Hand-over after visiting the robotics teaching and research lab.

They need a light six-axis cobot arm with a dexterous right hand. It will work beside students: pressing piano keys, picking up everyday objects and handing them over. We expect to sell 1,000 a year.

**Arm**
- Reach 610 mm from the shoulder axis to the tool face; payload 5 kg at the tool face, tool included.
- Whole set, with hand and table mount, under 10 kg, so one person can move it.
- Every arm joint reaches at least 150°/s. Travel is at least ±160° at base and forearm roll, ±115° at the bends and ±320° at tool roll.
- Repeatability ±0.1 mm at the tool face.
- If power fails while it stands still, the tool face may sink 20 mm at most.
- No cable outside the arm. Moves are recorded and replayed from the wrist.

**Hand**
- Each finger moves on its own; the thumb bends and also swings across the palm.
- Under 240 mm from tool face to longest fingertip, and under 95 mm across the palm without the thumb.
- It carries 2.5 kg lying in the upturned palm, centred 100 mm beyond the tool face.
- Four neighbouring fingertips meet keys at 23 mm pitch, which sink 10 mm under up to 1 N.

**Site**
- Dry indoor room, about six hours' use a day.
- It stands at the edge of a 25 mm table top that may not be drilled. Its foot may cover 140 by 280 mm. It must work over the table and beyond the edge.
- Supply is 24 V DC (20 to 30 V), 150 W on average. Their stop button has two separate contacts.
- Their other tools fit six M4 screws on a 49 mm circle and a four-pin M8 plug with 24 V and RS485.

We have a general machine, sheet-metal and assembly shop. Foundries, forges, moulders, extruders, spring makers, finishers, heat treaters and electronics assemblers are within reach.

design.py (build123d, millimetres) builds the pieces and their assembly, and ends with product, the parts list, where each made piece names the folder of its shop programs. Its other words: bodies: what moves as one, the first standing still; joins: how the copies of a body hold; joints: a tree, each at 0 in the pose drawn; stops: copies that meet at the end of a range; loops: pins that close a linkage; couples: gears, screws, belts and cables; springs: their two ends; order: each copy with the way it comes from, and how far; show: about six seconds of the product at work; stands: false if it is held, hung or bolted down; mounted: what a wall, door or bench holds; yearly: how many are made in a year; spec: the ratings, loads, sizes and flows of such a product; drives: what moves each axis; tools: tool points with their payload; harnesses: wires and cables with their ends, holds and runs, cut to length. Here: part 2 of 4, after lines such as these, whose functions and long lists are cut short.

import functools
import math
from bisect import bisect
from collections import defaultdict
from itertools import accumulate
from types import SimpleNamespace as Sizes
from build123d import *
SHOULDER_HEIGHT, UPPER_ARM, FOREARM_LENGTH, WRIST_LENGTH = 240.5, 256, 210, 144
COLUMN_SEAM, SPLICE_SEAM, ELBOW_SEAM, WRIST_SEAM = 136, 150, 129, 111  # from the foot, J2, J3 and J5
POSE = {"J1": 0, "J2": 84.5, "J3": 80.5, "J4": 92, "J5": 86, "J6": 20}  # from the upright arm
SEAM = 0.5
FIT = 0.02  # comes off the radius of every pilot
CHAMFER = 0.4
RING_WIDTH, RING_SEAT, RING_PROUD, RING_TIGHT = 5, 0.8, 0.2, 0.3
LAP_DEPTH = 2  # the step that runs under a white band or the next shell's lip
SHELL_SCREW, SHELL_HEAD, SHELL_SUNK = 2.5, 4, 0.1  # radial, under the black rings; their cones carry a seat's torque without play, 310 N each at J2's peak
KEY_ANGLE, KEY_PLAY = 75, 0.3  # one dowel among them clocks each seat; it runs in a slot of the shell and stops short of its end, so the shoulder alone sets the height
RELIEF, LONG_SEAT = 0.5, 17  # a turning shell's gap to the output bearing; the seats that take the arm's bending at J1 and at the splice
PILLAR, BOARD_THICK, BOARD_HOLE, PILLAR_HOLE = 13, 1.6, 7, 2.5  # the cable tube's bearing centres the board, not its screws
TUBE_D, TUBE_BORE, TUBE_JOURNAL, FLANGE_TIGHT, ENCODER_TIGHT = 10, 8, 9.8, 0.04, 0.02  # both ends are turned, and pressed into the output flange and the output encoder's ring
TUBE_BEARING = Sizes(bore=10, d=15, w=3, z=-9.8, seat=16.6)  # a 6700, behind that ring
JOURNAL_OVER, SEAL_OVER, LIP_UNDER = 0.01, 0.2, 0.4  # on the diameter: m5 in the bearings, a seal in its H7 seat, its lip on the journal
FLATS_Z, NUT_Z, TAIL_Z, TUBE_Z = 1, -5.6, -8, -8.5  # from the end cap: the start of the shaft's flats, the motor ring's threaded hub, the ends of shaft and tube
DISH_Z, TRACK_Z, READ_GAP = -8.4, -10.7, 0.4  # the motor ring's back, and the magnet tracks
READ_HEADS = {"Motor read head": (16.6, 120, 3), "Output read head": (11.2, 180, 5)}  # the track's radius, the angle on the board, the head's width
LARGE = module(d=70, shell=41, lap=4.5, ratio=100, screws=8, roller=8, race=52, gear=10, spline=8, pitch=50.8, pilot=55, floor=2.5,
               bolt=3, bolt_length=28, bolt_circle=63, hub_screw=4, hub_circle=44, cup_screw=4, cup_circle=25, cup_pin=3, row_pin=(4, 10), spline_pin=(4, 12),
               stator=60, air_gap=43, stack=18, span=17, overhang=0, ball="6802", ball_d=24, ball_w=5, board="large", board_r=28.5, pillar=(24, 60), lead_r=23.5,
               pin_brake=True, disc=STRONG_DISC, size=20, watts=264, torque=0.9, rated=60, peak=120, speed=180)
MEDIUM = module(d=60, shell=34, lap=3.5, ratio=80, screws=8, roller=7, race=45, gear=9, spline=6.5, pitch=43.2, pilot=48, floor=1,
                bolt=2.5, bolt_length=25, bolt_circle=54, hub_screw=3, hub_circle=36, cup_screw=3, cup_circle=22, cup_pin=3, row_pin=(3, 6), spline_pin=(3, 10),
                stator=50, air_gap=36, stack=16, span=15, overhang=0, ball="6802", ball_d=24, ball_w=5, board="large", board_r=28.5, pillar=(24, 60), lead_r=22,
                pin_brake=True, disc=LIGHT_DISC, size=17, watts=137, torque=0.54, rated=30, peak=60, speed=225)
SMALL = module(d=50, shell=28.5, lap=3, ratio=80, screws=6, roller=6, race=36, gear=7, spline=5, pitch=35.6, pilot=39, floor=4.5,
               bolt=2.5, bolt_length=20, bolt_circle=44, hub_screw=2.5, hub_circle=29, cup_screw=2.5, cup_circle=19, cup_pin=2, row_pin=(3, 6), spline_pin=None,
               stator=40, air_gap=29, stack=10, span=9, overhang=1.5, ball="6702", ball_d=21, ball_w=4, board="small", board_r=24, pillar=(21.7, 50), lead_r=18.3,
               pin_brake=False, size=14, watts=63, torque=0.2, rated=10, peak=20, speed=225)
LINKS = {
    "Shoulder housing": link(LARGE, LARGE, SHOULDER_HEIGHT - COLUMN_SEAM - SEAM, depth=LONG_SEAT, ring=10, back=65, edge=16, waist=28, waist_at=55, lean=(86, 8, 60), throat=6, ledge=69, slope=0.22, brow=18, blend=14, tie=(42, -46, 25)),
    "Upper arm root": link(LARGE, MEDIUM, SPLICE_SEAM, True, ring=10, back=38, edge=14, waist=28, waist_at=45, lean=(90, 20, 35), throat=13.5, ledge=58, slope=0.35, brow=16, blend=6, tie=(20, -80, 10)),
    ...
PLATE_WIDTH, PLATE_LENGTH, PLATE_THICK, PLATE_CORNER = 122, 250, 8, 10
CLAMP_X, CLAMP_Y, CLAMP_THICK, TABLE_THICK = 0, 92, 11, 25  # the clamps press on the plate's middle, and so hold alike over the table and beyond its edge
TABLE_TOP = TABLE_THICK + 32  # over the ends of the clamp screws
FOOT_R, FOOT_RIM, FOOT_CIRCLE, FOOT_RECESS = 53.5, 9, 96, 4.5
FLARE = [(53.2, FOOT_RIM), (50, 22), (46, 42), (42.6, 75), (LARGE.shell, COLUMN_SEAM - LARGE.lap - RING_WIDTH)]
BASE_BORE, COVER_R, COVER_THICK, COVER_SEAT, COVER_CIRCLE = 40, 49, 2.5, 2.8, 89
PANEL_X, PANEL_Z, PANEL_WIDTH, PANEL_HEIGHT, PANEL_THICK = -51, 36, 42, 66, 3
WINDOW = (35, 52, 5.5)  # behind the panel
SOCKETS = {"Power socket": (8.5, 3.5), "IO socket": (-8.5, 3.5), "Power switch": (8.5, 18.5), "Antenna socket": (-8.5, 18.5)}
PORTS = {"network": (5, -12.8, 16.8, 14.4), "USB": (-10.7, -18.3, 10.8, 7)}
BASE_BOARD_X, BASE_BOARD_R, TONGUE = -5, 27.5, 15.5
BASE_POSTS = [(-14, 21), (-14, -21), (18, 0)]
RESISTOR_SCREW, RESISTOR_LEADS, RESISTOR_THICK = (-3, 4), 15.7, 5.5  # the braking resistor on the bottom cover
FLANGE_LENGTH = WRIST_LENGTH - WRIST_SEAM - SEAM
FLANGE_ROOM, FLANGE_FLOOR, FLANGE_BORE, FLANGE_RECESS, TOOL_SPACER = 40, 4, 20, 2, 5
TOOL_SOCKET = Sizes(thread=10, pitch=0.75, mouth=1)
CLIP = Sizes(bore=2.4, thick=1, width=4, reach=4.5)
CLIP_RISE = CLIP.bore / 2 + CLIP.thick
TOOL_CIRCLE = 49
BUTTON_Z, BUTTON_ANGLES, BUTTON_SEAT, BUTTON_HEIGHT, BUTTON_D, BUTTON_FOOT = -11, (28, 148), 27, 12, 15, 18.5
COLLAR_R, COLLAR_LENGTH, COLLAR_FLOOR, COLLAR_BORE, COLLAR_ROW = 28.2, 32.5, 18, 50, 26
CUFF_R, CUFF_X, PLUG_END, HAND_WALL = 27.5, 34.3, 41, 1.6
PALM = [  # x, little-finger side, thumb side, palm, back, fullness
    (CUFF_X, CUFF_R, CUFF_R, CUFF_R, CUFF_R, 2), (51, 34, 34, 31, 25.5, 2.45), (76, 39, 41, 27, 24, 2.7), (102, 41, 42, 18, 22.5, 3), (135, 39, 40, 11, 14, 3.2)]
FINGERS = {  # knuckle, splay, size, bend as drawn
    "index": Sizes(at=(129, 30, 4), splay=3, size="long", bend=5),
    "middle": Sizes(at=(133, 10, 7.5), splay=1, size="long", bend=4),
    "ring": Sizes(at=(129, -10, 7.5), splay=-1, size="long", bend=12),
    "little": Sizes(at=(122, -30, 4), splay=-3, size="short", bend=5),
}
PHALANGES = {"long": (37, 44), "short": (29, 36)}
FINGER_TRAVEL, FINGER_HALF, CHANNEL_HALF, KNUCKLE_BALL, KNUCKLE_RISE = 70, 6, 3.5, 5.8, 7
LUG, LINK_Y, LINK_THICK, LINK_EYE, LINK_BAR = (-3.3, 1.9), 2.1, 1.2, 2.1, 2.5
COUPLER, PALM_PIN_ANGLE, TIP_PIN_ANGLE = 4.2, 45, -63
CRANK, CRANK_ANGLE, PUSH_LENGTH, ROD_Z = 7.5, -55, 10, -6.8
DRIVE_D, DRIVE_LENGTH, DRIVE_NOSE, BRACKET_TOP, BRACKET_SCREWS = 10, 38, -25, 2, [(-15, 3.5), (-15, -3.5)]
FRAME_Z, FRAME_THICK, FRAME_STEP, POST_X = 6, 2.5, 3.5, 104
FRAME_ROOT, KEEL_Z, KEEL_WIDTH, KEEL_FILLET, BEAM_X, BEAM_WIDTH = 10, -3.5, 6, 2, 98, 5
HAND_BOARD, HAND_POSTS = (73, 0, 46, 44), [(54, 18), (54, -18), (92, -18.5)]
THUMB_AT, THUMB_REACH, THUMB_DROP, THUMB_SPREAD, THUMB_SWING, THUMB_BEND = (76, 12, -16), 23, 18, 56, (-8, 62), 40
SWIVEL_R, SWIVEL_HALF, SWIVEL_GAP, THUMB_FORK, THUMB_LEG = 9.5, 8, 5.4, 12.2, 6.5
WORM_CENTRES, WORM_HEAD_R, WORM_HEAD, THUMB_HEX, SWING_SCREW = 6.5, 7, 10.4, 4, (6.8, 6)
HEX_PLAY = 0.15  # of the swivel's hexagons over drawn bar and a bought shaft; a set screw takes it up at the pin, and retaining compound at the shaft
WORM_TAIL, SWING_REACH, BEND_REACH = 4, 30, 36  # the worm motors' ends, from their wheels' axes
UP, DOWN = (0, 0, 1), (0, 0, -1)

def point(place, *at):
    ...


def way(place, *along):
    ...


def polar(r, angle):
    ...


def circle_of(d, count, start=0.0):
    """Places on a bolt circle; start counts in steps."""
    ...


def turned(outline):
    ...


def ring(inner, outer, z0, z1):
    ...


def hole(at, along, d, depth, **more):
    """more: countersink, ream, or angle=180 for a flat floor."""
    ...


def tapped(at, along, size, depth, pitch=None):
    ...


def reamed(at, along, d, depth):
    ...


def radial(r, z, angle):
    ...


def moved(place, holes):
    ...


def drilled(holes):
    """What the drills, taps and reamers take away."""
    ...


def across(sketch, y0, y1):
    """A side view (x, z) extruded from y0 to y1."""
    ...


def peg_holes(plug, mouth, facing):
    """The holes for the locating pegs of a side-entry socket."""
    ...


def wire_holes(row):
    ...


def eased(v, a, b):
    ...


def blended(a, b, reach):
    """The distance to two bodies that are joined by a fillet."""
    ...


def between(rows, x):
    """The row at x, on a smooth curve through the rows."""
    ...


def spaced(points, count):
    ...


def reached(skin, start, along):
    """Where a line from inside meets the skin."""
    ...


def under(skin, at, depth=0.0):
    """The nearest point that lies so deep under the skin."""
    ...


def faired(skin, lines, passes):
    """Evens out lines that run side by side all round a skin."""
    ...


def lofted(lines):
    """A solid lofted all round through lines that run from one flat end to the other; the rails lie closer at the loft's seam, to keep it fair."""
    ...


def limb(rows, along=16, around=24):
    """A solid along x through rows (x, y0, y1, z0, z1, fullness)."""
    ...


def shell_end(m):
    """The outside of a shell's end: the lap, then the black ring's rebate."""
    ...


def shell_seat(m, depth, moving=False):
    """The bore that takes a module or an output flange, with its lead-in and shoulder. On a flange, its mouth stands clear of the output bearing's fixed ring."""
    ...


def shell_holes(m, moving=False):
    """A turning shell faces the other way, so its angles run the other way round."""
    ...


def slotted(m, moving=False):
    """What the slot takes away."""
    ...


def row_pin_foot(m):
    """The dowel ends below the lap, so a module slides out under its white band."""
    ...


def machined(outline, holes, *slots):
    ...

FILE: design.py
def make_output_encoder_ring():
    """Pressed onto the cable tube down to a gauge that stands on the pillars, which sets the read gap; a puller takes it off again. Its spigot carries the tube's bearing."""
    b, bore, back, web, end = TUBE_BEARING, (TUBE_JOURNAL - ENCODER_TIGHT) / 2, DISH_Z - 1, TAIL_Z - 0.9, 1 - PILLAR
    spigot, pocket = (b.bore + JOURNAL_OVER) / 2, b.d / 2 + 0.3
    return turned([(TUBE_BORE / 2, end, 0.3), (spigot, end, 0.3), (spigot, b.z), (5.6, b.z), (5.6, b.z + 0.2), (pocket, b.z + 0.2), (pocket, TRACK_Z), (14.5, TRACK_Z), (14.5, back),
                   (9.1, back), (8.6, web), (5.4, web), (5.4, TUBE_Z + 4), (bore, TUBE_Z + 4), (bore, TUBE_Z - 0.5), (TUBE_BORE / 2, TUBE_Z - 0.5)])


def read_head_places():
    """On the board, over their tracks."""
    return {name: polar(r, angle) for name, (r, angle, _) in READ_HEADS.items()}


def make_read_head(name):
    width = READ_HEADS[name][2]
    with BuildPart() as part:
        Box(width, width, PILLAR + TRACK_Z - READ_GAP, align=(Align.CENTER, Align.CENTER, Align.MAX))
    return part.part


# ---------------------------------------------------------------- standard parts

# Threads in metal are set in threadlocker, which also seals the gear housings' radial holes. It would crack the joint caps and the hand's covers, so their screws have a dry nylon patch
SOCKET_HEAD = {1.6: 3, 2: 3.8, 2.5: 4.5, 3: 5.5, 4: 7, 5: 8.5}
HEX_KEY = {2: 1.5, 2.5: 2, 3: 2.5, 4: 3, 5: 4}


@functools.cache
def make_screw(standard, d, length):
    r, key = d / 2, HEX_KEY[d] if standard == "ISO4762" else 0.6 * d
    head = {"ISO4762": [(r, 0), (SOCKET_HEAD[d] / 2, 0), (SOCKET_HEAD[d] / 2, d, d / 12)],
            "wafer-head screw": [(r, 0), (2.5, 0), (2.5, 0.9, 0.3)],
            "small-head cap screw": [(r, 0), (2.75, 0), (2.75, d, 0.3)],
            "ISO7380": [(r, 0), (0.94 * d, 0), (0.94 * d, 0.1 * d), (0.75 * d, 0.36 * d), (0.4 * d, 0.55 * d)],
            "ISO10642": [(r, -0.62 * d), (1.12 * d, 0)],
            "small-head countersunk screw": [(r, r - SHELL_HEAD / 2), (SHELL_HEAD / 2, 0)],
            "ISO4026": [(r, 0)]}[standard]
    with BuildPart() as part:
        add(turned([(0, -length), (r, -length, 0.12 * d), *head, (0, head[-1][1])]))
        with BuildSketch(Plane.XY.offset(head[-1][1])):
            RegularPolygon(key / 2, 6, major_radius=False)
        extrude(amount=-0.45 * d, mode=Mode.SUBTRACT)
    return part.part


def make_tapping_screw():
    return turned([(0, -9.5), (0.2, -9.5), (1.1, -7.7), (1.1, 0), (2.1, 0), (2.1, 1.8, 0.7), (0, 1.8)])


def make_dowel(d, length):
    return turned([(0, 0), (d / 2, 0, d / 10), (d / 2, length, d / 10), (0, length)])


def make_diamond_pin(d, length):
    """The upper half is pressed in; the lower is a slip fit, relieved at 60 degrees to two lands."""
    with BuildPart() as part:
        with BuildSketch():
            Circle(d / 2 - FIT)
            Polygon((0, -0.7 * d), (0.4 * d, 0), (0, 0.7 * d), (-0.4 * d, 0), mode=Mode.INTERSECT)
        extrude(amount=length / 2)
        add(ring(0, d, length / 2, length))
        add(make_dowel(d, length), mode=Mode.INTERSECT)
    return part.part


def make_pillar(d, length, stud):
    with BuildPart() as part:
        with BuildSketch():
            RegularPolygon(d - 0.5 if d > 2 else 1.5, 6, major_radius=False)
        extrude(amount=length)
        add(ring(0, d / 2, -stud, 0))
        add(ring(0, d / 2, length - 6, length), mode=Mode.SUBTRACT)
    return part.part


# ---------------------------------------------------------------- base

PANEL = Plane((PANEL_X, 0, PANEL_Z), (0, -1, 0), (-1, 0, 0)).location
PANEL_SCREWS = [(x, y) for x in (-15, 15) for y in (-29.7, 29.7)]
FOOT_SCREWS, COVER_SCREWS = circle_of(FOOT_CIRCLE, 4, 0.5), circle_of(COVER_CIRCLE, 3)


def plate_holes():
    return [tapped((x, y, PLATE_THICK), DOWN, 5, PLATE_THICK + 2) for x, y in FOOT_SCREWS]


def make_table_plate():
    with BuildPart() as part:
        with BuildSketch():
            RectangleRounded(PLATE_WIDTH, PLATE_LENGTH, PLATE_CORNER)
        extrude(amount=PLATE_THICK)
        add(drilled(plate_holes()), mode=Mode.SUBTRACT)
    return part.part


def column_body():
    """The flared column as cast, with the panel's boss and the four screw recesses."""
    with BuildPart() as part:
        with BuildSketch(Plane.XZ):
            with BuildLine():
                Spline(*FLARE)
                Polyline(FLARE[-1], (0, FLARE[-1][1]), (0, 0), (FOOT_R, 0), FLARE[0])
            make_face()
        revolve(axis=Axis.Z)
        with BuildSketch():
            with Locations((PANEL_X + 12, 0)):
                RectangleRounded(30, PANEL_WIDTH + 8, 5)
        extrude(amount=2 * PANEL_Z, taper=1.5)
        with BuildSketch(Plane.XY.offset(FOOT_RIM)):
            with PolarLocations(FOOT_CIRCLE / 2 + 5, 4, 45):
                SlotCenterToCenter(10, 2 * FOOT_RECESS)
        extrude(amount=95, taper=-1, mode=Mode.SUBTRACT)
    return part.part


def column_room():
    """Narrows above the boards, so that the wall feeds the neck as it freezes."""
    seat = COLUMN_SEAM + LARGE.z_motor - 2.5
    return [(0, 0), (BASE_BORE, 0), (BASE_BORE - 1, 44), (LARGE.r + 0.5, 76), (LARGE.r - 0.3, seat), (0, seat)]


def column_holes():
    return [*(hole((x, y, 0), UP, 5.5, FOOT_RIM + 1) for x, y in FOOT_SCREWS), *(tapped((x, y, COVER_SEAT), UP, 2.5, 7.5) for x, y in COVER_SCREWS)]


def panel_screw_holes():
    return moved(PANEL, [tapped((x, y, 0), DOWN, 2.5, 6) for x, y in PANEL_SCREWS])


def make_base_column():
    top = Pos(0, 0, COLUMN_SEAM)
    with BuildPart() as part:
        add(column_body())
        add(top * turned(shell_end(LARGE)))
        add([turned(column_room()), top * turned(shell_seat(LARGE, -LARGE.z_motor)), top * slotted(LARGE), ring(0, COVER_R, 0, COVER_SEAT)], mode=Mode.SUBTRACT)
        split(bisect_by=Plane(PANEL), keep=Keep.BOTTOM)
        with BuildSketch(Plane(PANEL)):
            RectangleRounded(*WINDOW)
        extrude(amount=-18, mode=Mode.SUBTRACT)
        add(drilled(column_holes() + panel_screw_holes() + moved(top, shell_holes(LARGE))), mode=Mode.SUBTRACT)
    return part.part


def bottom_cover_holes():
    return [*(hole((x, y, 0), UP, 2.7, COVER_THICK + 1, countersink=5.6) for x, y in COVER_SCREWS), *(tapped((x, y, 0), UP, 2.5, COVER_THICK + 1) for x, y in [*BASE_POSTS, RESISTOR_SCREW])]


def make_bottom_cover():
    """Carries the two boards, and takes the braking resistor's heat"""
    with BuildPart() as part:
        with BuildSketch():
            Circle(COVER_R - 0.3)
            with PolarLocations(FOOT_CIRCLE / 2 + 2, 4, 45):
                SlotCenterToCenter(4, 7, mode=Mode.SUBTRACT)
        extrude(amount=COVER_THICK)
        add(drilled(bottom_cover_holes()), mode=Mode.SUBTRACT)
    return part.part


def socket_thread(name):
    """M12 x 1, or the SMA socket's 1/4-36."""
    return (6.35, 0.706) if name == "Antenna socket" else (12, 1)


def panel_holes():
    return [*(hole((x, y, PANEL_THICK), DOWN, 2.7, 4) for x, y in PANEL_SCREWS),
            *(tapped((x, y, PANEL_THICK), DOWN, socket_thread(name)[0], 5.5, socket_thread(name)[1]) for name, (x, y) in SOCKETS.items())]


def make_connector_panel():
    with BuildPart() as part:
        with BuildSketch():
            RectangleRounded(PANEL_WIDTH, PANEL_HEIGHT, 3)
            for x, y, width, height in PORTS.values():
                with Locations((x, y)):
                    RectangleRounded(width, height, 0.5, mode=Mode.SUBTRACT)
        extrude(amount=PANEL_THICK)
        add(drilled(panel_holes()), mode=Mode.SUBTRACT)
    return part.part


def make_base_board(tongue):
    """The controller has a tongue that takes its ports to the panel; the power board above it has none."""
    with BuildPart() as part:
        with BuildSketch():
            with Locations((BASE_BOARD_X, 0)):
                Circle(BASE_BOARD_R)
            if tongue:
                with Locations((PANEL_X + 15.5, 0)):
                    RectangleRounded(30, 2 * TONGUE, 1)
            with Locations(*BASE_POSTS):
                Circle(1.35, mode=Mode.SUBTRACT)
            add(peg_holes("RJ45 8", *BASE_SOCKETS["network"]) if tongue else wire_holes(DUMP_PADS), mode=Mode.SUBTRACT)
        extrude(amount=BOARD_THICK)
    return part.part


def make_braking_resistor():
    """A TO-247 case about its screw hole, with its leads toward -y."""
    with BuildPart() as part:
        with BuildSketch():
            with Locations((0, -RESISTOR_LEADS)):
                Rectangle(15.8, 21, align=(Align.CENTER, Align.MIN))
            Circle(1.6, mode=Mode.SUBTRACT)
        extrude(amount=RESISTOR_THICK)
    return part.part


def make_socket(name):
    r = socket_thread(name)[0] / 2
    front = [(r - 1.5, 1.5), (r - 1.5, 2.2), (0, 2.2)] if name == "Power switch" else [(r, 1.5), (r, 8), (r - 1, 8), (r - 1, 2), (0, 2)]
    return turned([(0, -10), (r - 1, -10), (r - 1, -6), (r, -6), (r, 0), (r + 1.2, 0), (r + 1.2, 1.5, CHAMFER), *front])


def make_power_plug():
    return turned([(6, 1.5), (7.2, 1.5, 0.5), (7.2, 12, 0.5), (6.2, 12), (6, 20), (4.6, 26), (0, 26), (0, 8), (6, 8)])


def make_antenna():
    r = socket_thread("Antenna socket")[0] / 2
    return turned([(r, 3), (4.2, 3, 0.3), (4.2, 10), (3.5, 19, 1.2), (0, 19), (0, 8), (r, 8)])


def make_clamp_frame():
    """A bought G-clamp; its fixed jaw lies on z = 0."""
    low = -PLATE_THICK - TABLE_THICK - 8
    with BuildPart() as part:
        with BuildSketch(Plane.XZ) as side:
            Polygon((8, 0), (8, 11), (-67, 33), (-95, 28), (-95, low - 13), (8, low - 13), (8, low), (-75, low), (-75, 8), (-8, 2), (-8, 0), align=None)
            fillet(side.vertices().filter_by(lambda v: v.X < -80 or v.Y > 30), 17)
            fillet(side.vertices().filter_by(lambda v: abs(v.X + 75) < 0.01 or abs(v.Y - 11) < 0.01), 7)
        extrude(amount=CLAMP_THICK / 2, both=True)
        fillet(part.faces().filter_by(Axis.Y).edges(), 1.5)
        add(ring(0, 4, low - 13, low), mode=Mode.SUBTRACT)
    return part.part


def make_clamp_screw():
    top, end = -PLATE_THICK - TABLE_THICK, -PLATE_THICK - TABLE_TOP
    with BuildPart() as part:
        add(turned([(0, end), (4, end), (4, top - 5), (8, top - 2), (8, top), (0, top)]))
        with Locations((0, 0, end + 4)):
            Cylinder(2, 44, rotation=(0, 90, 0))
    return part.part


# ---------------------------------------------------------------- tool flange, about the middle of its face

TOOL_SCREWS, TOOL_POSTS = circle_of(TOOL_CIRCLE, 6, 1 / 6), circle_of(31, 3, 0.75)
FLANGE_END = Pos(0, 0, -FLANGE_LENGTH) * Rot(180, 0, 0)


def tool_flange_outline(m=SMALL):
    z, lap, rebate = -FLANGE_LENGTH, m.shell - LAP_DEPTH, m.shell - RING_SEAT
    seat, socket = z + m.front - SEAM, TOOL_SOCKET.thread / 2 + 0.25
    return [(m.r, z - m.z_gear), (m.r + RELIEF, z - m.z_gear - SEAM), (m.r + RELIEF, z), (lap, z), (lap, z + m.lap), (rebate, z + m.lap), (rebate, z + m.lap + RING_WIDTH), (m.shell, z + m.lap + RING_WIDTH), (m.shell, 0, 0.6),
            (FLANGE_BORE / 2, 0, CHAMFER), (FLANGE_BORE / 2, -FLANGE_RECESS), (socket, -FLANGE_RECESS), (socket, -FLANGE_FLOOR), (FLANGE_ROOM / 2, -FLANGE_FLOOR), (FLANGE_ROOM / 2, seat), (m.r, seat)]


def tool_flange_row():
    return moved(FLANGE_END, shell_holes(SMALL, moving=True))


def tool_face_holes():
    return [*(tapped((x, y, 0), DOWN, 4, 8.5) for x, y in TOOL_SCREWS), *(tapped((x, y, 0), DOWN, 2, FLANGE_FLOOR + 1) for x, y in TOOL_POSTS)]


def button_holes(angle):
    return [hole(*radial(SMALL.shell, BUTTON_Z, angle), BUTTON_FOOT + 0.25, SMALL.shell - BUTTON_SEAT, angle=180), reamed(*radial(BUTTON_SEAT, BUTTON_Z, angle), 10, 9)]


def make_tool_flange():
    return machined(tool_flange_outline(), tool_flange_row() + tool_face_holes() + [h for angle in BUTTON_ANGLES for h in button_holes(angle)], FLANGE_END * slotted(SMALL, moving=True))


def button_boss_outline():
    return [(3.25, -5), (5 - FIT, -5, 0.3), (5 - FIT, 0), (BUTTON_FOOT / 2, 0), (BUTTON_FOOT / 2, 0.5), (BUTTON_D / 2, 7), (BUTTON_D / 2, BUTTON_HEIGHT, 0.8), (3.25, BUTTON_HEIGHT)]


def button_boss_holes():
    return [dict(tapped((0, 0, BUTTON_HEIGHT), DOWN, 8, 8.5, 0.75), depth=BUTTON_HEIGHT + 6)]


def make_button_boss():
    return machined(button_boss_outline(), button_boss_holes())


def make_button():
    return turned([(0, -11), (3.4, -11), (3.4, -7), (4, -7), (4, 0), (6, 0), (6, 1, 0.5), (4.3, 1), (4.3, 0.5), (3.9, 0.5), (3.9, 1.6, 0.4), (0, 1.6)])


def make_tool_board():
    with BuildPart() as part:
        with BuildSketch():
            Circle(FLANGE_ROOM / 2 - 0.7)
            with Locations(*[(x, -y) for x, y in TOOL_POSTS]):
                Circle(1.1, mode=Mode.SUBTRACT)
            with GridLocations(12.5, 0, 2, 1):  # the tool socket's screen legs
                Circle(1.5, mode=Mode.SUBTRACT)
            add(peg_holes(*TOOL_INLET), mode=Mode.SUBTRACT)
        extrude(amount=BOARD_THICK)
    return part.part


def make_tool_socket():
    """An M8 socket to IEC 61076-2-104. It stands on the tool board and closes the flange, whose web takes the plug's forces"""
    r, foot = TOOL_SOCKET.thread / 2, -FLANGE_FLOOR - TOOL_SPACER
    return turned([(0, foot), (7.5, foot), (7.5, -FLANGE_FLOOR), (r, -FLANGE_FLOOR), (r, TOOL_SOCKET.mouth, 0.3), (4, TOOL_SOCKET.mouth), (4, TOOL_SOCKET.mouth - 7), (0, TOOL_SOCKET.mouth - 7)])


def make_socket_nut():
    with BuildPart() as part:
        with BuildSketch():
            RegularPolygon(6, 6, major_radius=False)
            Circle(TOOL_SOCKET.thread / 2, mode=Mode.SUBTRACT)
        extrude(amount=-FLANGE_RECESS)
    return part.part


def make_cable_clip():
    """A P-clip about its screw, which closes it on a lead along y"""
    with BuildSketch() as side:
        with Locations((-2.2, 0)):
            Rectangle(CLIP.reach + 2.2, 2 * CLIP.thick, align=(Align.MIN, Align.MIN))
        with Locations((CLIP.reach, CLIP_RISE)):
            Circle(CLIP_RISE)
            Circle(CLIP.bore / 2, mode=Mode.SUBTRACT)
    with BuildPart() as part:
        add(across(side.sketch, -CLIP.width / 2, CLIP.width / 2))
        Cylinder(1.1, 6 * CLIP.thick, mode=Mode.SUBTRACT)
    return part.part


def make_spacer(length):
    return ring(1.1, 2, 0, length)


def collar_outline():
    pilot = FLANGE_BORE / 2 - FIT
    return [(8.5, -1.5), (pilot, -1.5, 0.3), (pilot, 0), (COLLAR_R, 0, 0.3), (COLLAR_R, COLLAR_LENGTH, 0.3), (COLLAR_BORE / 2, COLLAR_LENGTH, 0.3),
            (COLLAR_BORE / 2, COLLAR_FLOOR), (20.5, COLLAR_FLOOR), (20.5, 2), (8.5, 2)]


COLLAR_ANGLES = [5 + 90 * k for k in range(4)]


def collar_holes():
    return [*(hole((x, y, COLLAR_LENGTH), DOWN, 5.8, COLLAR_LENGTH - COLLAR_FLOOR, angle=180) for x, y in TOOL_SCREWS),
            *(hole((x, y, COLLAR_FLOOR), DOWN, 4.3, COLLAR_FLOOR) for x, y in TOOL_SCREWS)]


def collar_row():
    return [hole(*radial(COLLAR_R, COLLAR_ROW, -a), 2.7, 4, countersink=5.9) for a in COLLAR_ANGLES]


def make_wrist_collar():
    return machined(collar_outline(), collar_holes() + collar_row())


# ---------------------------------------------------------------- hand

ON_FLANGE = Plane((0, 0, 0), (0, 0, 1), (0, -1, 0)).location  # the hand's frame on the tool face
FRAME_SCREWS = [(y, z) for y in (-13, 13) for z in (FRAME_Z + FRAME_THICK - 3, KEEL_Z + 3)]
CUFF_SCREW_X, HAND_LEAD_Z, PLUG_FLOOR = 38.5, 14, PLUG_END - 5
HAND_CLIP = Plane((PLUG_FLOOR, 8, HAND_LEAD_Z - CLIP.reach), UP, (-1, 0, 0)).location
THUMB_SCREWS = [(THUMB_AT[0] + x, THUMB_AT[1] + THUMB_LEG) for x in (-7, 7)]
PALM_SCREW = (80, -18.3)
LIGHT_X, LIGHT = 49, (20, 7)
COVER_EDGE = Sizes(wall=1.2, high=7)  # the covers thin toward their seam from inside, which gives the mould's core 3 degrees more draft


def wrist_plug_outline():
    spigot, rim = COLLAR_BORE / 2 - FIT, CUFF_R - HAND_WALL - 0.1
    band = [(CUFF_R, COLLAR_LENGTH), (CUFF_R, CUFF_X - 0.3, 0.3), (rim, CUFF_X - 0.3)]  # shows as a bright ring between collar and covers
    dish = [(0, PLUG_FLOOR + 2.5), (8.5, PLUG_FLOOR + 2.5), (8.5, PLUG_FLOOR, 0.5)]  # room for the lead's bend behind the tool plug
    return [(20, COLLAR_ROW - 3.5), (spigot, COLLAR_ROW - 3.5, CHAMFER), (spigot, COLLAR_LENGTH), *band, (rim - 0.85, PLUG_END), (0, PLUG_END), *dish, (20, PLUG_FLOOR)]


def wrist_plug_holes():
    return [*(tapped(*radial(COLLAR_BORE / 2, COLLAR_ROW, -a), 2.5, 6.5) for a in COLLAR_ANGLES),
            *(tapped(*radial(CUFF_R - HAND_WALL, CUFF_SCREW_X, a), 2, 6) for a in (90, 270)),
            *moved(ON_FLANGE, [hole((PLUG_END, 0, HAND_LEAD_Z), (-1, 0, 0), 7, 6, countersink=8), *(hole((PLUG_END, y, z), (-1, 0, 0), 3.2, 6) for y, z in FRAME_SCREWS)]),
            *moved(ON_FLANGE * HAND_CLIP, [tapped((0, 0, PLUG_FLOOR - PLUG_END), UP, 2, 6)])]


def make_wrist_plug():
    """The hand's root, which goes into the collar."""
    return machined(wrist_plug_outline(), wrist_plug_holes())


def knuckle(f):
    return Pos(*f.at) * Rot(0, 0, f.splay)


def frame_plan():
    """The palm frame from above; its cross beam, with the strip that rises to the two middle knuckles; the hollow under that strip; and its root block and keel."""
    with BuildSketch() as plan:
        Polygon((PLUG_END, -20), (98, -27), (102, -35), (111, -35), (111, -19), (118, -17), (118, -2), (122, 2), (122, 17), (118, 21), (118, 35), (109, 35), (98, 27), (PLUG_END, 20), align=None)
        fillet(plan.vertices().filter_by(lambda v: v.X > PLUG_END + 1), 3.5)
    with BuildSketch() as raised:
        with Locations((BEAM_X, 0)):
            Rectangle(40, 41, align=(Align.MIN, Align.CENTER))
            Rectangle(BEAM_WIDTH, 90, align=(Align.MIN, Align.CENTER))
        fillet(raised.vertices().sort_by_distance((BEAM_X + BEAM_WIDTH, 0, 0))[:2], 6.2)
    with BuildSketch() as hollow:
        with Locations((BEAM_X + FRAME_THICK, 0)):
            RectangleRounded(40, 36, 3.5, align=(Align.MIN, Align.CENTER))
    with BuildSketch() as keel:
        with Locations((PLUG_END, 0)):
            Rectangle(2 * FRAME_ROOT, 70)
            Rectangle(BEAM_X + BEAM_WIDTH - PLUG_END, KEEL_WIDTH, align=(Align.MIN, Align.CENTER))
        fillet(keel.vertices().sort_by_distance((PLUG_END + FRAME_ROOT, 0, 0))[:2], 6.5)
    return plan.sketch, raised.sketch, hollow.sketch, keel.sketch


def palm_frame_holes():
    top = FRAME_Z + FRAME_THICK
    return [*(hole(point(knuckle(f), x, y, BRACKET_TOP + FRAME_THICK), DOWN, 2.2, 3) for f in FINGERS.values() for x, y in BRACKET_SCREWS),
            *(hole((x, y, top), DOWN, 2.7, 3, countersink=5.6) for x, y in THUMB_SCREWS),
            *(tapped((x, y, top), DOWN, 2, 3.5) for x, y in [*HAND_POSTS, PALM_SCREW]),
            hole((POST_X, 0, top + FRAME_STEP), DOWN, 2.4, 3),
            *(tapped((PLUG_END, y, z), (1, 0, 0), 3, 6) for y, z in FRAME_SCREWS)]


def make_palm_frame():
    """A deck on a keel, which runs between the middle fingers' drives"""
    plan, raised, hollow, keel = frame_plan()
    deck, bottom = Pos(0, 0, FRAME_Z), Pos(0, 0, KEEL_Z)
    with BuildPart() as part:
        with Locations(deck):
            Box(300, 100, FRAME_THICK, align=(Align.CENTER, Align.CENTER, Align.MIN))
        extrude(bottom * keel, FRAME_Z - KEEL_Z)
        fillet(part.faces().filter_by(Axis.Z).sort_by(Axis.Z)[1].inner_wires()[0].edges(), KEEL_FILLET)
        extrude(deck * raised, FRAME_THICK + FRAME_STEP)
        extrude(bottom * plan, 25, dir=UP, mode=Mode.INTERSECT)
        extrude(bottom * hollow, FRAME_Z + FRAME_STEP - KEEL_Z, mode=Mode.SUBTRACT)
        add(drilled(palm_frame_holes()), mode=Mode.SUBTRACT)
    return part.part


def hand_skin(x, y, z):
    """How far a point lies outside the hand: the palm's rows, rounded off along the arc of the knuckles, with a hood over each."""
    little, thumb, palm, back, full = between(PALM, x)
    wide, high = thumb if y > 0 else little, back if z > 0 else palm
    size = (abs(y / wide) ** full + abs(z / high) ** full) ** (1 / full)
    body = (size - 1) * high + 0.03 * math.hypot(z, 1) * (y / wide) ** 2
    body = -blended(-body, 133 - 0.0075 * (y - 8) ** 2 - 0.06 * math.hypot(z, 1) - x, 9)
    for f in FINGERS.values():
        ahead, rise = x - f.at[0] + 2, z - f.at[2] - KNUCKLE_RISE + 3
        hood = math.hypot(ahead * (1 if ahead > 0 else 0.55), y - f.at[1], max(rise, min(z, 0))) - 8.2 + 0.04 * math.hypot(z, 1)
        body = blended(body, hood, 4)
    return body


@functools.cache
def hand_lines(around=80, along=44):
    """Lines from the cuff to a small flat inside the middle finger's notch."""
    nose, fan, cuts = Vector(FINGERS["middle"].at) + Vector(5.7, 0, -2), 105, []
    rim = circle_of(2, around)
    for k in range(30):
        x = CUFF_X + (fan - CUFF_X) * k / 30
        cuts.append([reached(hand_skin, (x, nose.Y * eased(x, CUFF_X, fan), nose.Z * eased(x, CUFF_X, fan)), (0, c, s)) for c, s in rim])
    for k in range(30):
        out, ahead = polar(1, 87 * k / 30)
        cuts.append([reached(hand_skin, (fan, nose.Y, nose.Z), (ahead, c * out, s * out)) for c, s in rim])
    cuts = [spaced(cut + cut[:1], around)[:-1] for cut in cuts] + [[(nose.X, nose.Y + 1.5 * c, nose.Z + 1.5 * s) for c, s in rim]]
    return faired(hand_skin, [spaced(line, along) for line in zip(*cuts)], 4)


@functools.cache
def hand_body(depth=0.0):
    lines = hand_lines()
    wall = lambda p: depth * (1 - (1 - COVER_EDGE.wall / HAND_WALL) * max(0, 1 - abs(p[2]) / COVER_EDGE.high))
    return lofted([[(CUFF_X, c * (CUFF_R - depth), s * (CUFF_R - depth)), *(under(hand_skin, p, wall(p)) for p in line[1:-1]), (line[-1][0] - wall(lines[0][-1]), *line[-1][1:])]
                   for line, (c, s) in zip(lines, circle_of(2, len(lines)))])


def skin_height(x, y, side):
    return round(reached(hand_skin, (x, y, 0), (0, 0, side))[2], 1)


def cover_windows(side):
    """The notches, windows and screw holes of the back cover (side 1) or the palm cover (side -1)."""
    start = Plane.XY.offset(-side)
    with BuildPart() as part:
        with BuildSketch(start):
            for f in FINGERS.values():
                with Locations(Pos(*f.at[:2]) * Rot(0, 0, f.splay)):
                    if side > 0:
                        SlotCenterPoint((10, 0), (0, 0), 2 * FINGER_HALF + 1.2)
                    else:
                        with Locations((5, 0)):
                            RectangleRounded(29, 2 * FINGER_HALF + 2.4, 2)
                    if abs(f.splay) > 1:  # the outer fingers' notches run out through the hand's edge
                        with Locations((12 if side > 0 else 6, math.copysign(8, f.splay))):
                            RectangleRounded(29, 16, 2)
            if side > 0:
                with Locations((LIGHT_X, 0)):
                    SlotOverall(*LIGHT, rotation=90)
            else:  # the thumb's notch is open to the seam, so that the cover goes on over the swivel
                with Locations((THUMB_AT[0] + 1, 25)):
                    RectangleRounded(29, 47, 3)
        extrude(amount=35 * side, taper=-1)
    return [*part.solids(), *drilled([hole((CUFF_SCREW_X, 0, skin_height(CUFF_SCREW_X, 0, side) + 0.6 * side), (0, 0, -side), 2.3, 4, countersink=5.9, angle=180)])]

def cover_boss(side):
    """The post by which each cover is screwed to the frame."""
    if side > 0:
        foot, top = FRAME_Z + FRAME_THICK + FRAME_STEP, skin_height(POST_X, 0, 1) - 0.9
        return Pos(POST_X, 0) * turned([(0.88, foot), (2.2, foot), (2.4, top), (0, top), (0, foot + 8), (0.8, foot + 8)])
    seat = FRAME_Z - 20
    return Pos(*PALM_SCREW) * turned([(0, seat), (3.4, seat), (3.8, seat - 20), (0, seat - 20)]) & hand_body(HAND_WALL / 2)


def cuff_boss():
    """Fills the gap between the palm cover's heel and the wrist plug."""
    seat = HAND_WALL + 0.25 - CUFF_R
    return Pos(CUFF_SCREW_X, 0) * turned([(0, seat), (2.4, seat), (2.5, seat - 1.8), (0, seat - 1.8)])


def palm_well():
    seat = FRAME_Z - 20
    return Pos(*PALM_SCREW) * turned([(0, seat + 1), (1.15, seat + 1), (1.15, seat - 1.5), (2.1, seat - 1.5), (2.5, seat - 20), (0, seat - 20)])


def make_hand_cover(side):
    with BuildPart() as part:
        add(hand_body())
        add(hand_body(HAND_WALL), mode=Mode.SUBTRACT)
        split(bisect_by=Plane.XY, keep=Keep.TOP if side > 0 else Keep.BOTTOM)
        add([cover_boss(side)] + [cuff_boss()] * (side < 0))
        add(cover_windows(side) + ([] if side > 0 else [palm_well()]), mode=Mode.SUBTRACT)
    return part.part


def make_light_window():
    """The oval status window in the back of the hand; z = 0 is its crown."""
    with BuildPart() as part:
        with BuildSketch(Plane.XY.offset(-2.4)):
            SlotOverall(LIGHT[0] + 0.75, LIGHT[1] + 0.75, rotation=90)
        extrude(amount=3)
        with Locations((0, 0, -48)):
            Cylinder(48, 20, rotation=(0, 90, 0), mode=Mode.INTERSECT)
    return part.part


def make_hand_board():
    with BuildPart() as part:
        with BuildSketch():
            with Locations(HAND_BOARD[:2]):
                RectangleRounded(*HAND_BOARD[2:], 3)
            with Locations(*HAND_POSTS):
                Circle(1.1, mode=Mode.SUBTRACT)
        extrude(amount=BOARD_THICK)
    return part.part


# Fingers, each piece about its own pivot: x along the finger, y along the pins

PALM_PIN, TIP_PIN, CRANK_PIN = polar(COUPLER, PALM_PIN_ANGLE), polar(COUPLER, TIP_PIN_ANGLE), polar(CRANK, CRANK_ANGLE)
CHEEK_R, CHEEK_HALF = 5.2, 6.5


def pin_hole(at, d, y0=LUG[0], y1=LUG[1]):
    return reamed((at[0], y0, at[1]), (0, 1, 0), d, y1 - y0 + 1)


def bracket_side():
    with BuildSketch() as side:
        Polygon((DRIVE_NOSE, BRACKET_TOP), (DRIVE_NOSE, ROD_Z - 5.5), (DRIVE_NOSE + 5, ROD_Z - 5.5), (DRIVE_NOSE + 5, -2), (0, -2), (0, BRACKET_TOP), align=None)
        fillet(side.vertices().sort_by_distance((DRIVE_NOSE + 5, -2, 0))[0], 3.2)
        Circle(2.8)
        SlotCenterPoint((PALM_PIN[0] / 2, PALM_PIN[1] / 2), PALM_PIN, 4.4)
        offset(amount=3.1)
        offset(amount=-3.1)
    return side.sketch


def knuckle_bracket_holes():
    return [pin_hole((0, 0), 3.03), pin_hole(PALM_PIN, 1.98), tapped((DRIVE_NOSE, 0, ROD_Z), (1, 0, 0), 8, 7, 0.75),
            *(tapped((x, y, BRACKET_TOP), DOWN, 2, 5) for x, y in BRACKET_SCREWS)]


LUG_START = -10


def make_knuckle_bracket():
    """Holds a finger's drive, its knuckle pin and the fixed end of its coupling link"""
    with BuildPart() as part:
        add(across(bracket_side(), -FINGER_HALF, FINGER_HALF))
        with Locations((LUG_START + 10, LUG[0] - 5, 0), (LUG_START + 10, LUG[1] + 5, 0)):
            Box(20, 10, 20, mode=Mode.SUBTRACT)
        add(drilled(knuckle_bracket_holes()), mode=Mode.SUBTRACT)
    return part.part


def proximal_body(size):
    length = PHALANGES[size][0]
    with BuildSketch() as root:
        Circle(4.6)
        SlotCenterPoint((CRANK_PIN[0] / 2, CRANK_PIN[1] / 2), CRANK_PIN, 5)
    with BuildSketch() as cheeks:
        with Locations((length, 0)):
            Circle(CHEEK_R)
    with BuildPart() as part:
        add(limb([(0.5, -5.4, 5.4, -6, 7.4, 3), (13, -6.6, 6.6, -6.8, 7.4, 3), (length - 2.5, -6, 6, -5.2, 5.6, 3.2)]))
        add([across(root.sketch, -FINGER_HALF, FINGER_HALF), across(cheeks.sketch, -CHEEK_HALF, CHEEK_HALF)])
        with Locations((-0.5, 0, KNUCKLE_RISE)):
            Sphere(KNUCKLE_BALL)
    return part.part


def proximal_channel(size):
    """The channel for the lug and the links, open toward the palm."""
    length = PHALANGES[size][0]
    with BuildSketch() as side:
        Polygon((-10, -20), (length + 8, -20), (length + 8, 9), (length - 6, 9), (length - 6, 3.6), (4, 5.2), (-10, 0), align=None)
        Circle(COUPLER + 2.6)
    return across(side.sketch, -CHANNEL_HALF, CHANNEL_HALF)


def proximal_holes(size):
    return [pin_hole((0, 0), 2.98, -FINGER_HALF, FINGER_HALF), pin_hole(CRANK_PIN, 1.98, -FINGER_HALF, FINGER_HALF), pin_hole((PHALANGES[size][0], 0), 3, -CHEEK_HALF, CHEEK_HALF)]


def make_proximal(size):
    with BuildPart() as part:
        add(proximal_body(size))
        add([proximal_channel(size), *drilled(proximal_holes(size))], mode=Mode.SUBTRACT)
    return part.part


@functools.cache
def fingertip(size):
    length = PHALANGES[size][1]
    return limb([(CHEEK_R + 0.4, -6, 6, -5.3, 5.8, 3.2), (length - 22, -6.4, 6.4, -4.4, 6.6, 3), (length - 12, -6.8, 6.8, -7, 4.6, 2.8),
                 (length - 5, -6.4, 6.4, -9.2, 0.8, 2.6), (length - 1.5, -4.6, 4.6, -9.2, -2.4, 2.3), (length, -2.2, 2.2, -7.9, -5, 2)])


def pad_seat(size):
    """Where the tip pad lies: its flat back is this place's z = 0."""
    return Pos(PHALANGES[size][1] - 18, 0, -2.6) * Rot(0, 17, 0)


def nail(size):
    """The flat on the back of a fingertip."""
    return Pos(PHALANGES[size][1] - 10, 0, 3.4) * Rot(0, 36, 0) * Rot(180, 0, 0)


def pad_block():
    with BuildPart() as part:
        Box(30, 20, 10, align=(Align.MIN, Align.CENTER, Align.MAX))
    return part.part


def distal_body(size):
    with BuildSketch() as tongue:
        Circle(CHEEK_R)
        SlotCenterPoint((TIP_PIN[0] / 2, TIP_PIN[1] / 2), TIP_PIN, 4.4)
        with Locations((4, 0.4)):
            Rectangle(8, 9)
    with BuildSketch() as slots:
        with Locations((8.2, 0.6), (11.6, 0.6)):
            SlotOverall(6.5, 1.7, rotation=100)
    with BuildPart() as part:
        add([fingertip(size), across(tongue.sketch, *LUG)])
        add([across(slots.sketch, -8, -4.6), across(slots.sketch, 4.6, 8), pad_seat(size) * pad_block(), nail(size) * pad_block()], mode=Mode.SUBTRACT)
    return part.part


def distal_holes():
    return [pin_hole((0, 0), 3.02), pin_hole(TIP_PIN, 1.98)]


SLITS, SLIT_WIDTH, SLIT_FLOOR, SLIT_ENDS = (-1.7, 0.3), 1, 4.2, (-5, 3)  # in the back of the middle joint


def make_distal(size):
    with BuildPart() as part:
        add(distal_body(size))
        with BuildSketch(Plane.XY.offset(SLIT_FLOOR)):
            for y in SLITS:
                SlotCenterPoint((sum(SLIT_ENDS) / 2, y), (SLIT_ENDS[1], y), SLIT_WIDTH)
        extrude(amount=3, mode=Mode.SUBTRACT)
        add(drilled(distal_holes()), mode=Mode.SUBTRACT)
    return part.part


def make_tip_pad():
    with BuildPart() as part:
        add(pad_seat("long").inverse() * fingertip("long"))
        add(pad_block(), mode=Mode.INTERSECT)
    return part.part


def coupler_length(size):
    return math.dist(PALM_PIN, (PHALANGES[size][0] + TIP_PIN[0], TIP_PIN[1]))


def bar_holes(length):
    return [reamed((x, 0, LINK_THICK), DOWN, 2.03, 2.5) for x in (0, length)]


def make_bar(length):
    """A coupling link or a push link"""
    with BuildPart() as part:
        with BuildSketch() as plan:
            Rectangle(length, LINK_BAR, align=(Align.MIN, Align.CENTER))
            with Locations((0, 0), (length, 0)):
                Circle(LINK_EYE)
            fillet(plan.vertices().filter_by(lambda v: abs(v.Y) > 1), 1.5)
        extrude(amount=LINK_THICK)
        add(drilled(bar_holes(length)), mode=Mode.SUBTRACT)
    return part.part


def joint_pin_outline():
    return [(0, -0.8), (3, -0.8, 0.3), (3, 0), (1.49, 0), (1.49, 2 * CHEEK_HALF - 0.1), (0, 2 * CHEEK_HALF - 0.1)]


def joint_pin_holes():
    return [tapped((0, 0, 2 * CHEEK_HALF - 0.1), DOWN, 1.6, 3.5)]


def make_joint_pin():
    return machined(joint_pin_outline(), joint_pin_holes())


def make_finger_drive():
    """Coreless motor, planetary gear and lead screw in one case with a threaded nose. At 30% efficiency and 15 mm/s without load, 12 V and 0.3 A give 72 N"""
    return turned([(0, -DRIVE_LENGTH), (DRIVE_D / 2, -DRIVE_LENGTH, 0.5), (DRIVE_D / 2, 0), (4, 0), (4, 5), (2.53, 5), (2.53, -14), (0, -14)])


def make_drive_rod():
    with BuildPart() as part:
        with Locations((2.2, 0, 0)):
            Cylinder(2.5, 26, rotation=(0, 90, 0), align=(Align.CENTER, Align.CENTER, Align.MAX))
        Box(5.2, LINK_THICK + 0.2, 6, mode=Mode.SUBTRACT)
        Cylinder(1.98 / 2, 6, rotation=(90, 0, 0), mode=Mode.SUBTRACT)
    return part.part


# Thumb, about its swing axis (x)

def thumb_bracket_end():
    """The bracket seen along the swing axis."""
    top = FRAME_Z - THUMB_AT[2]
    with BuildSketch() as end:
        Circle(6)
        Polygon((0, 0), polar(6, -40), (THUMB_LEG + 3, 2), (THUMB_LEG + 3, top), (THUMB_LEG - 3, top), (THUMB_LEG - 3, 10), polar(6, 126), align=None)
        fillet(end.vertices().sort_by_distance((THUMB_LEG - 3, 10, 0))[0], 5.5)
    return end.sketch


def thumb_bracket_holes():
    return [reamed((-THUMB_FORK, 0, 0), (1, 0, 0), 8, 5), tapped((-THUMB_FORK, *SWING_SCREW), (1, 0, 0), 2.5, 5), reamed((THUMB_FORK, 0, 0), (-1, 0, 0), 3.98, 5),
            *(tapped((x - THUMB_AT[0], THUMB_LEG, FRAME_Z - THUMB_AT[2]), DOWN, 2.5, 6.5) for x, _ in THUMB_SCREWS)]


def make_thumb_bracket():
    with BuildPart() as part:
        extrude(Plane.YZ * thumb_bracket_end(), THUMB_FORK, both=True)
        Box(2 * SWIVEL_HALF + 0.4, 40, 2 * SWIVEL_R + 1, mode=Mode.SUBTRACT)
        add(drilled(thumb_bracket_holes()), mode=Mode.SUBTRACT)
    return part.part


def swivel_end():
    """A fork, which holds the thumb's pivot at both ends."""
    with BuildSketch() as end:
        Circle(SWIVEL_R)
        Rectangle(THUMB_REACH + 4.5, 2 * SWIVEL_R, align=(Align.MIN, Align.CENTER))
        with Locations((7, 0)):
            RectangleRounded(THUMB_REACH + 5, 2 * SWIVEL_GAP, 3.2, align=(Align.MIN, Align.CENTER), mode=Mode.SUBTRACT)
    return end.sketch


def hexagon(z0, z1, play=0.0):
    with BuildPart() as part:
        with BuildSketch(Plane.XY.offset(z0)):
            RegularPolygon((THUMB_HEX + play) / 2, 6, major_radius=False)
        extrude(amount=z1 - z0)
    return part.part


SWIVEL_HEX, PIVOT_SCREW_Z = (-SWIVEL_HALF, -SWIVEL_HALF + 6), -(SWIVEL_R + SWIVEL_GAP) / 2


def thumb_swivel_holes():
    return [reamed((-SWIVEL_HALF, 0, 0), (1, 0, 0), 4.03, 2 * SWIVEL_HALF + 1), hole((0, THUMB_REACH, -SWIVEL_R), UP, THUMB_HEX + 0.1, 2 * SWIVEL_R + 1),
            tapped((0, THUMB_REACH + 4.5, PIVOT_SCREW_Z), (0, -1, 0), 2.5, 3.5)]


def make_thumb_swivel():
    with BuildPart() as part:
        extrude(Plane.YZ * swivel_end(), SWIVEL_HALF, both=True)
        add([Plane.YZ * hexagon(*SWIVEL_HEX, HEX_PLAY), Pos(0, THUMB_REACH) * hexagon(-SWIVEL_R, SWIVEL_R, HEX_PLAY)], mode=Mode.SUBTRACT)
        add(drilled(thumb_swivel_holes()), mode=Mode.SUBTRACT)
    return part.part


def make_thumb_pin():
    return hexagon(-SWIVEL_R, SWIVEL_R)


def worm_drive(reach):
    """The wheel's housing about z, and the worm and its motor along x, at the gear's centre distance."""
    with BuildPart() as part:
        Cylinder(WORM_HEAD_R, WORM_HEAD)
        with Locations((-WORM_TAIL, WORM_CENTRES)):
            Cylinder(DRIVE_D / 2 - FIT, reach + WORM_TAIL, rotation=(0, 90, 0), align=(Align.CENTER, Align.CENTER, Align.MIN))
    return part.part


def make_swing_motor():
    """Its nose is piloted in the bracket, a screw takes its torque, and its motor lies across the palm."""
    back = -THUMB_FORK - WORM_HEAD
    with BuildPart() as part:
        add(Plane((back + WORM_HEAD / 2, 0, 0), (0, -1, 0), (-1, 0, 0)) * worm_drive(SWING_REACH))
        add([ALONG_X * ring(0, 4 - FIT, -THUMB_FORK, 3.5 - THUMB_FORK), Pos(0, *SWING_SCREW) * ALONG_X * ring(0, 3, back, -THUMB_FORK)])
        add([ALONG_X * ring(0, 2.53, back + 1, 0), *drilled([hole((back, *SWING_SCREW), (1, 0, 0), 2.6, WORM_HEAD)])], mode=Mode.SUBTRACT)
    return part.part


def make_swing_shaft():
    with BuildPart() as part:
        add([ring(0, 2.5, 1 - THUMB_FORK - WORM_HEAD, -SWIVEL_HALF), hexagon(SWIVEL_HEX[0], SWIVEL_HEX[1] - 0.5)])
    return part.part


def make_bend_motor():
    """Its worm wheel stands on the thumb's pivot (z) and its motor lies along the thumb (x)."""
    with BuildPart() as part:
        add(worm_drive(BEND_REACH))
        Cylinder(3.03, WORM_HEAD, mode=Mode.SUBTRACT)
    return part.part


def make_bend_shaft():
    """The worm wheel's hollow hub."""
    with BuildPart() as part:
        Cylinder(3, 2 * SWIVEL_GAP - 0.1)
        add(hexagon(-SWIVEL_GAP, SWIVEL_GAP, 2 * FIT), mode=Mode.SUBTRACT)
    return part.part


THUMB_ROOT, THUMB_FOLDS, THUMB_NAIL = 9.5, (13, 17.5, 22), Pos(67, 3.2) * Rot(0, 0, -30)
THUMB = [(THUMB_ROOT, -11.5, 11.5, -10.5, 10.5, 2.2), (24, -11.5, 11.5, -10.5, 10.5, 2.2), (46, -9, 10.5, -9, 9, 2.3), (58, -11.5, 9, -9.5, 9.5, 2.3),
         (70, -13.5, 2.5, -8.5, 8.5, 2.2), (76, -13, -2.5, -5.8, 5.8, 2), (78, -10.8, -6.2, -2.5, 2.5, 2)]


def thumb_bone_outline():
    return [(DRIVE_D / 2, THUMB_ROOT, 0.3), (7, THUMB_ROOT), (7, 22), (6.2, 40), (3.5, 60, 1.5), (0, 60), (0, 37), (DRIVE_D / 2, 37)]


def make_thumb_bone():
    """One rigid bone, without a coupled tip joint"""
    return turned(thumb_bone_outline())


def thumb_core():
    return Rot(0, 90, 0) * turned([(0, THUMB_ROOT), *thumb_bone_outline()[1:6]])


def thumb_outside():
    """With the bellows folds at its root and the flat of its nail."""
    with BuildPart() as part:
        add(limb(THUMB, 20))
        for x in THUMB_FOLDS:
            for along, rise in ((-2.1, 0), (-0.5, 2), (0.5, 2), (2.1, 0)):
                with BuildSketch(Plane.YZ.offset(x + along)):
                    Ellipse(10.8 + rise, 9.8 + rise)
            loft(ruled=True)
        with Locations(THUMB_NAIL):
            Box(30, 10, 20, align=(Align.CENTER, Align.MIN, Align.CENTER), mode=Mode.SUBTRACT)
    return part.part


def make_thumb_skin():
    """It ends behind its folds, and leaves the swivel bare"""
    with BuildPart() as part:
        add(thumb_outside())
        add(thumb_core(), mode=Mode.SUBTRACT)
    return part.part


def linkage(size, bend):
    """A finger bent so far at its knuckle: the angles of its outer segment, coupling link and push link, and where the rod's pin stands."""
    slope = lambda a, b: -math.degrees(math.atan2(b[1] - a[1], b[0] - a[0]))
    joint, crank = polar(PHALANGES[size][0], -bend), polar(CRANK, CRANK_ANGLE - bend)
    span = math.dist(joint, PALM_PIN)
    arm = -slope(joint, PALM_PIN) + math.degrees(math.acos((span ** 2 + COUPLER ** 2 - coupler_length(size) ** 2) / (2 * span * COUPLER)))
    pin = [j + p for j, p in zip(joint, polar(COUPLER, arm))]
    rod = crank[0] - math.sqrt(PUSH_LENGTH ** 2 - (crank[1] - ROD_Z) ** 2)
    return Sizes(joint=joint, tip=TIP_PIN_ANGLE - arm, link=slope(PALM_PIN, pin), rod=rod, push=slope((rod, ROD_Z), crank))


# ---------------------------------------------------------------- where everything goes, in the order of assembly

FOOT = Pos(0, 0, TABLE_TOP + PLATE_THICK)
REAR = FOOT * PANEL
SHOULDER = FOOT * Pos(0, 0, SHOULDER_HEIGHT) * Rot(0, 0, POSE["J1"])
UPPER = SHOULDER * Rot(POSE["J2"], 0, 0)
UPPER_END = UPPER * Pos(0, 0, UPPER_ARM)
ELBOW = UPPER_END * Rot(POSE["J3"], 0, 0)
FOREARM = ELBOW * Pos(0, 0, FOREARM_LENGTH) * Rot(0, 0, POSE["J4"])
WRIST = FOREARM * Rot(POSE["J5"], 0, 0)
FLANGE = WRIST * Pos(0, 0, WRIST_LENGTH) * Rot(0, 0, POSE["J6"])
HAND = FLANGE * ON_FLANGE
OVER, AROUND, ALONG_X, ALONG_Y = Rot(180, 0, 0), Rot(0, 180, 0), Rot(0, 90, 0), Rot(-90, 0, 0)
SHELLS = dict(zip(LINKS, (SHOULDER, UPPER * AROUND, UPPER_END, ELBOW * AROUND, FOREARM, WRIST * AROUND)))


def seat(name, end):
    return SHELLS[name] * (LINKS[name].head_seat if end == "head" else LINKS[name].tube_seat)


AXES = {  # the module, the links that it joins, and its place on each
    "J1": Sizes(m=LARGE, on="base", moves="shoulder", fixed=FOOT * Pos(0, 0, COLUMN_SEAM), output=seat("Shoulder housing", "tube") * Pos(0, 0, SEAM) * OVER),
    "J2": Sizes(m=LARGE, on="shoulder", moves="upper arm", fixed=seat("Shoulder housing", "head"), output=seat("Upper arm root", "head")),
    "J3": Sizes(m=MEDIUM, on="upper arm", moves="elbow", fixed=seat("Upper arm end", "head"), output=seat("Elbow housing", "head")),
    "J4": Sizes(m=SMALL, on="elbow", moves="forearm", fixed=seat("Elbow housing", "tube"), output=seat("Forearm housing", "tube") * Pos(0, 0, SEAM) * OVER),
    "J5": Sizes(m=SMALL, on="forearm", moves="wrist", fixed=seat("Forearm housing", "head"), output=seat("Wrist housing", "head")),
    "J6": Sizes(m=SMALL, on="wrist", moves="hand", fixed=seat("Wrist housing", "tube"), output=FLANGE * Pos(0, 0, -FLANGE_LENGTH - SEAM)),
}

places, bodies, joins = defaultdict(list), defaultdict(list), []
joints, loops, couples, drives, stops, springs = [], [], [], [], [], []


def put(piece, body, *where):
    """Sets copies of a piece on a body, and gives their names."""
    places[piece] += where
    names = [f"{piece}-{k + 1}" for k in range(len(places[piece]) - len(where), len(places[piece]))]
    bodies[body] += names
    return names


def join(how, these, that):
    joins.extend([name, that[0], how] for name in these)
    return these


def step(names, place, along=UP, travel=40):
    return [{"put": names, "from": way(place, *along), "travel": travel}]


def aside(name, steps, place, along=UP, travel=60):
    return [{"group": name, "steps": steps}, *step(["@" + name], place, along, travel)]


def screwed(piece, body, place, spots, z, along=UP):
    """Screws or pillars that come from one side, with their seats at z."""
    return step(put(piece, body, *[place * Pos(x, y, z) * (Pos() if along == UP else OVER) for x, y in spots]), place, along, 30)


def screwed_round(piece, body, place, r, z, angles):
    return [s for a in angles for s in screwed(piece, body, place * Pos(0, 0, z) * Rot(0, 0, a) * ALONG_X, [(0, 0)], r)]


def key_pin(m, inside, body, place, z):
    at = place * Pos(0, 0, z) * Rot(0, 0, KEY_ANGLE) * ALONG_X * Pos(0, 0, row_pin_foot(m))
    return step(join("press", put(f"Shell pin {m.row_pin[0]}", body, at), inside), at, travel=15)


def screw_row(m, shell, body, place, z):
    """A shell's radial screws, and the black ring that is stretched over them."""
    steps = screwed_round(f"Shell screw {10 if m is LARGE else 8}", body, place, m.shell - RING_SEAT - SHELL_SUNK, z, m.row)
    return steps + [{"put": join("press", put(f"Black ring {m.name}", body, place * Pos(0, 0, z)), [f"{shell}-1"]), "in_place": "opened"}]


def hinge(name, on, moves, place, axis=UP, **more):
    joints.append({"name": name, "type": "hinge", "on": on, "moves": moves, "at": point(place, 0, 0, 0), "axis": way(place, *axis), **more})
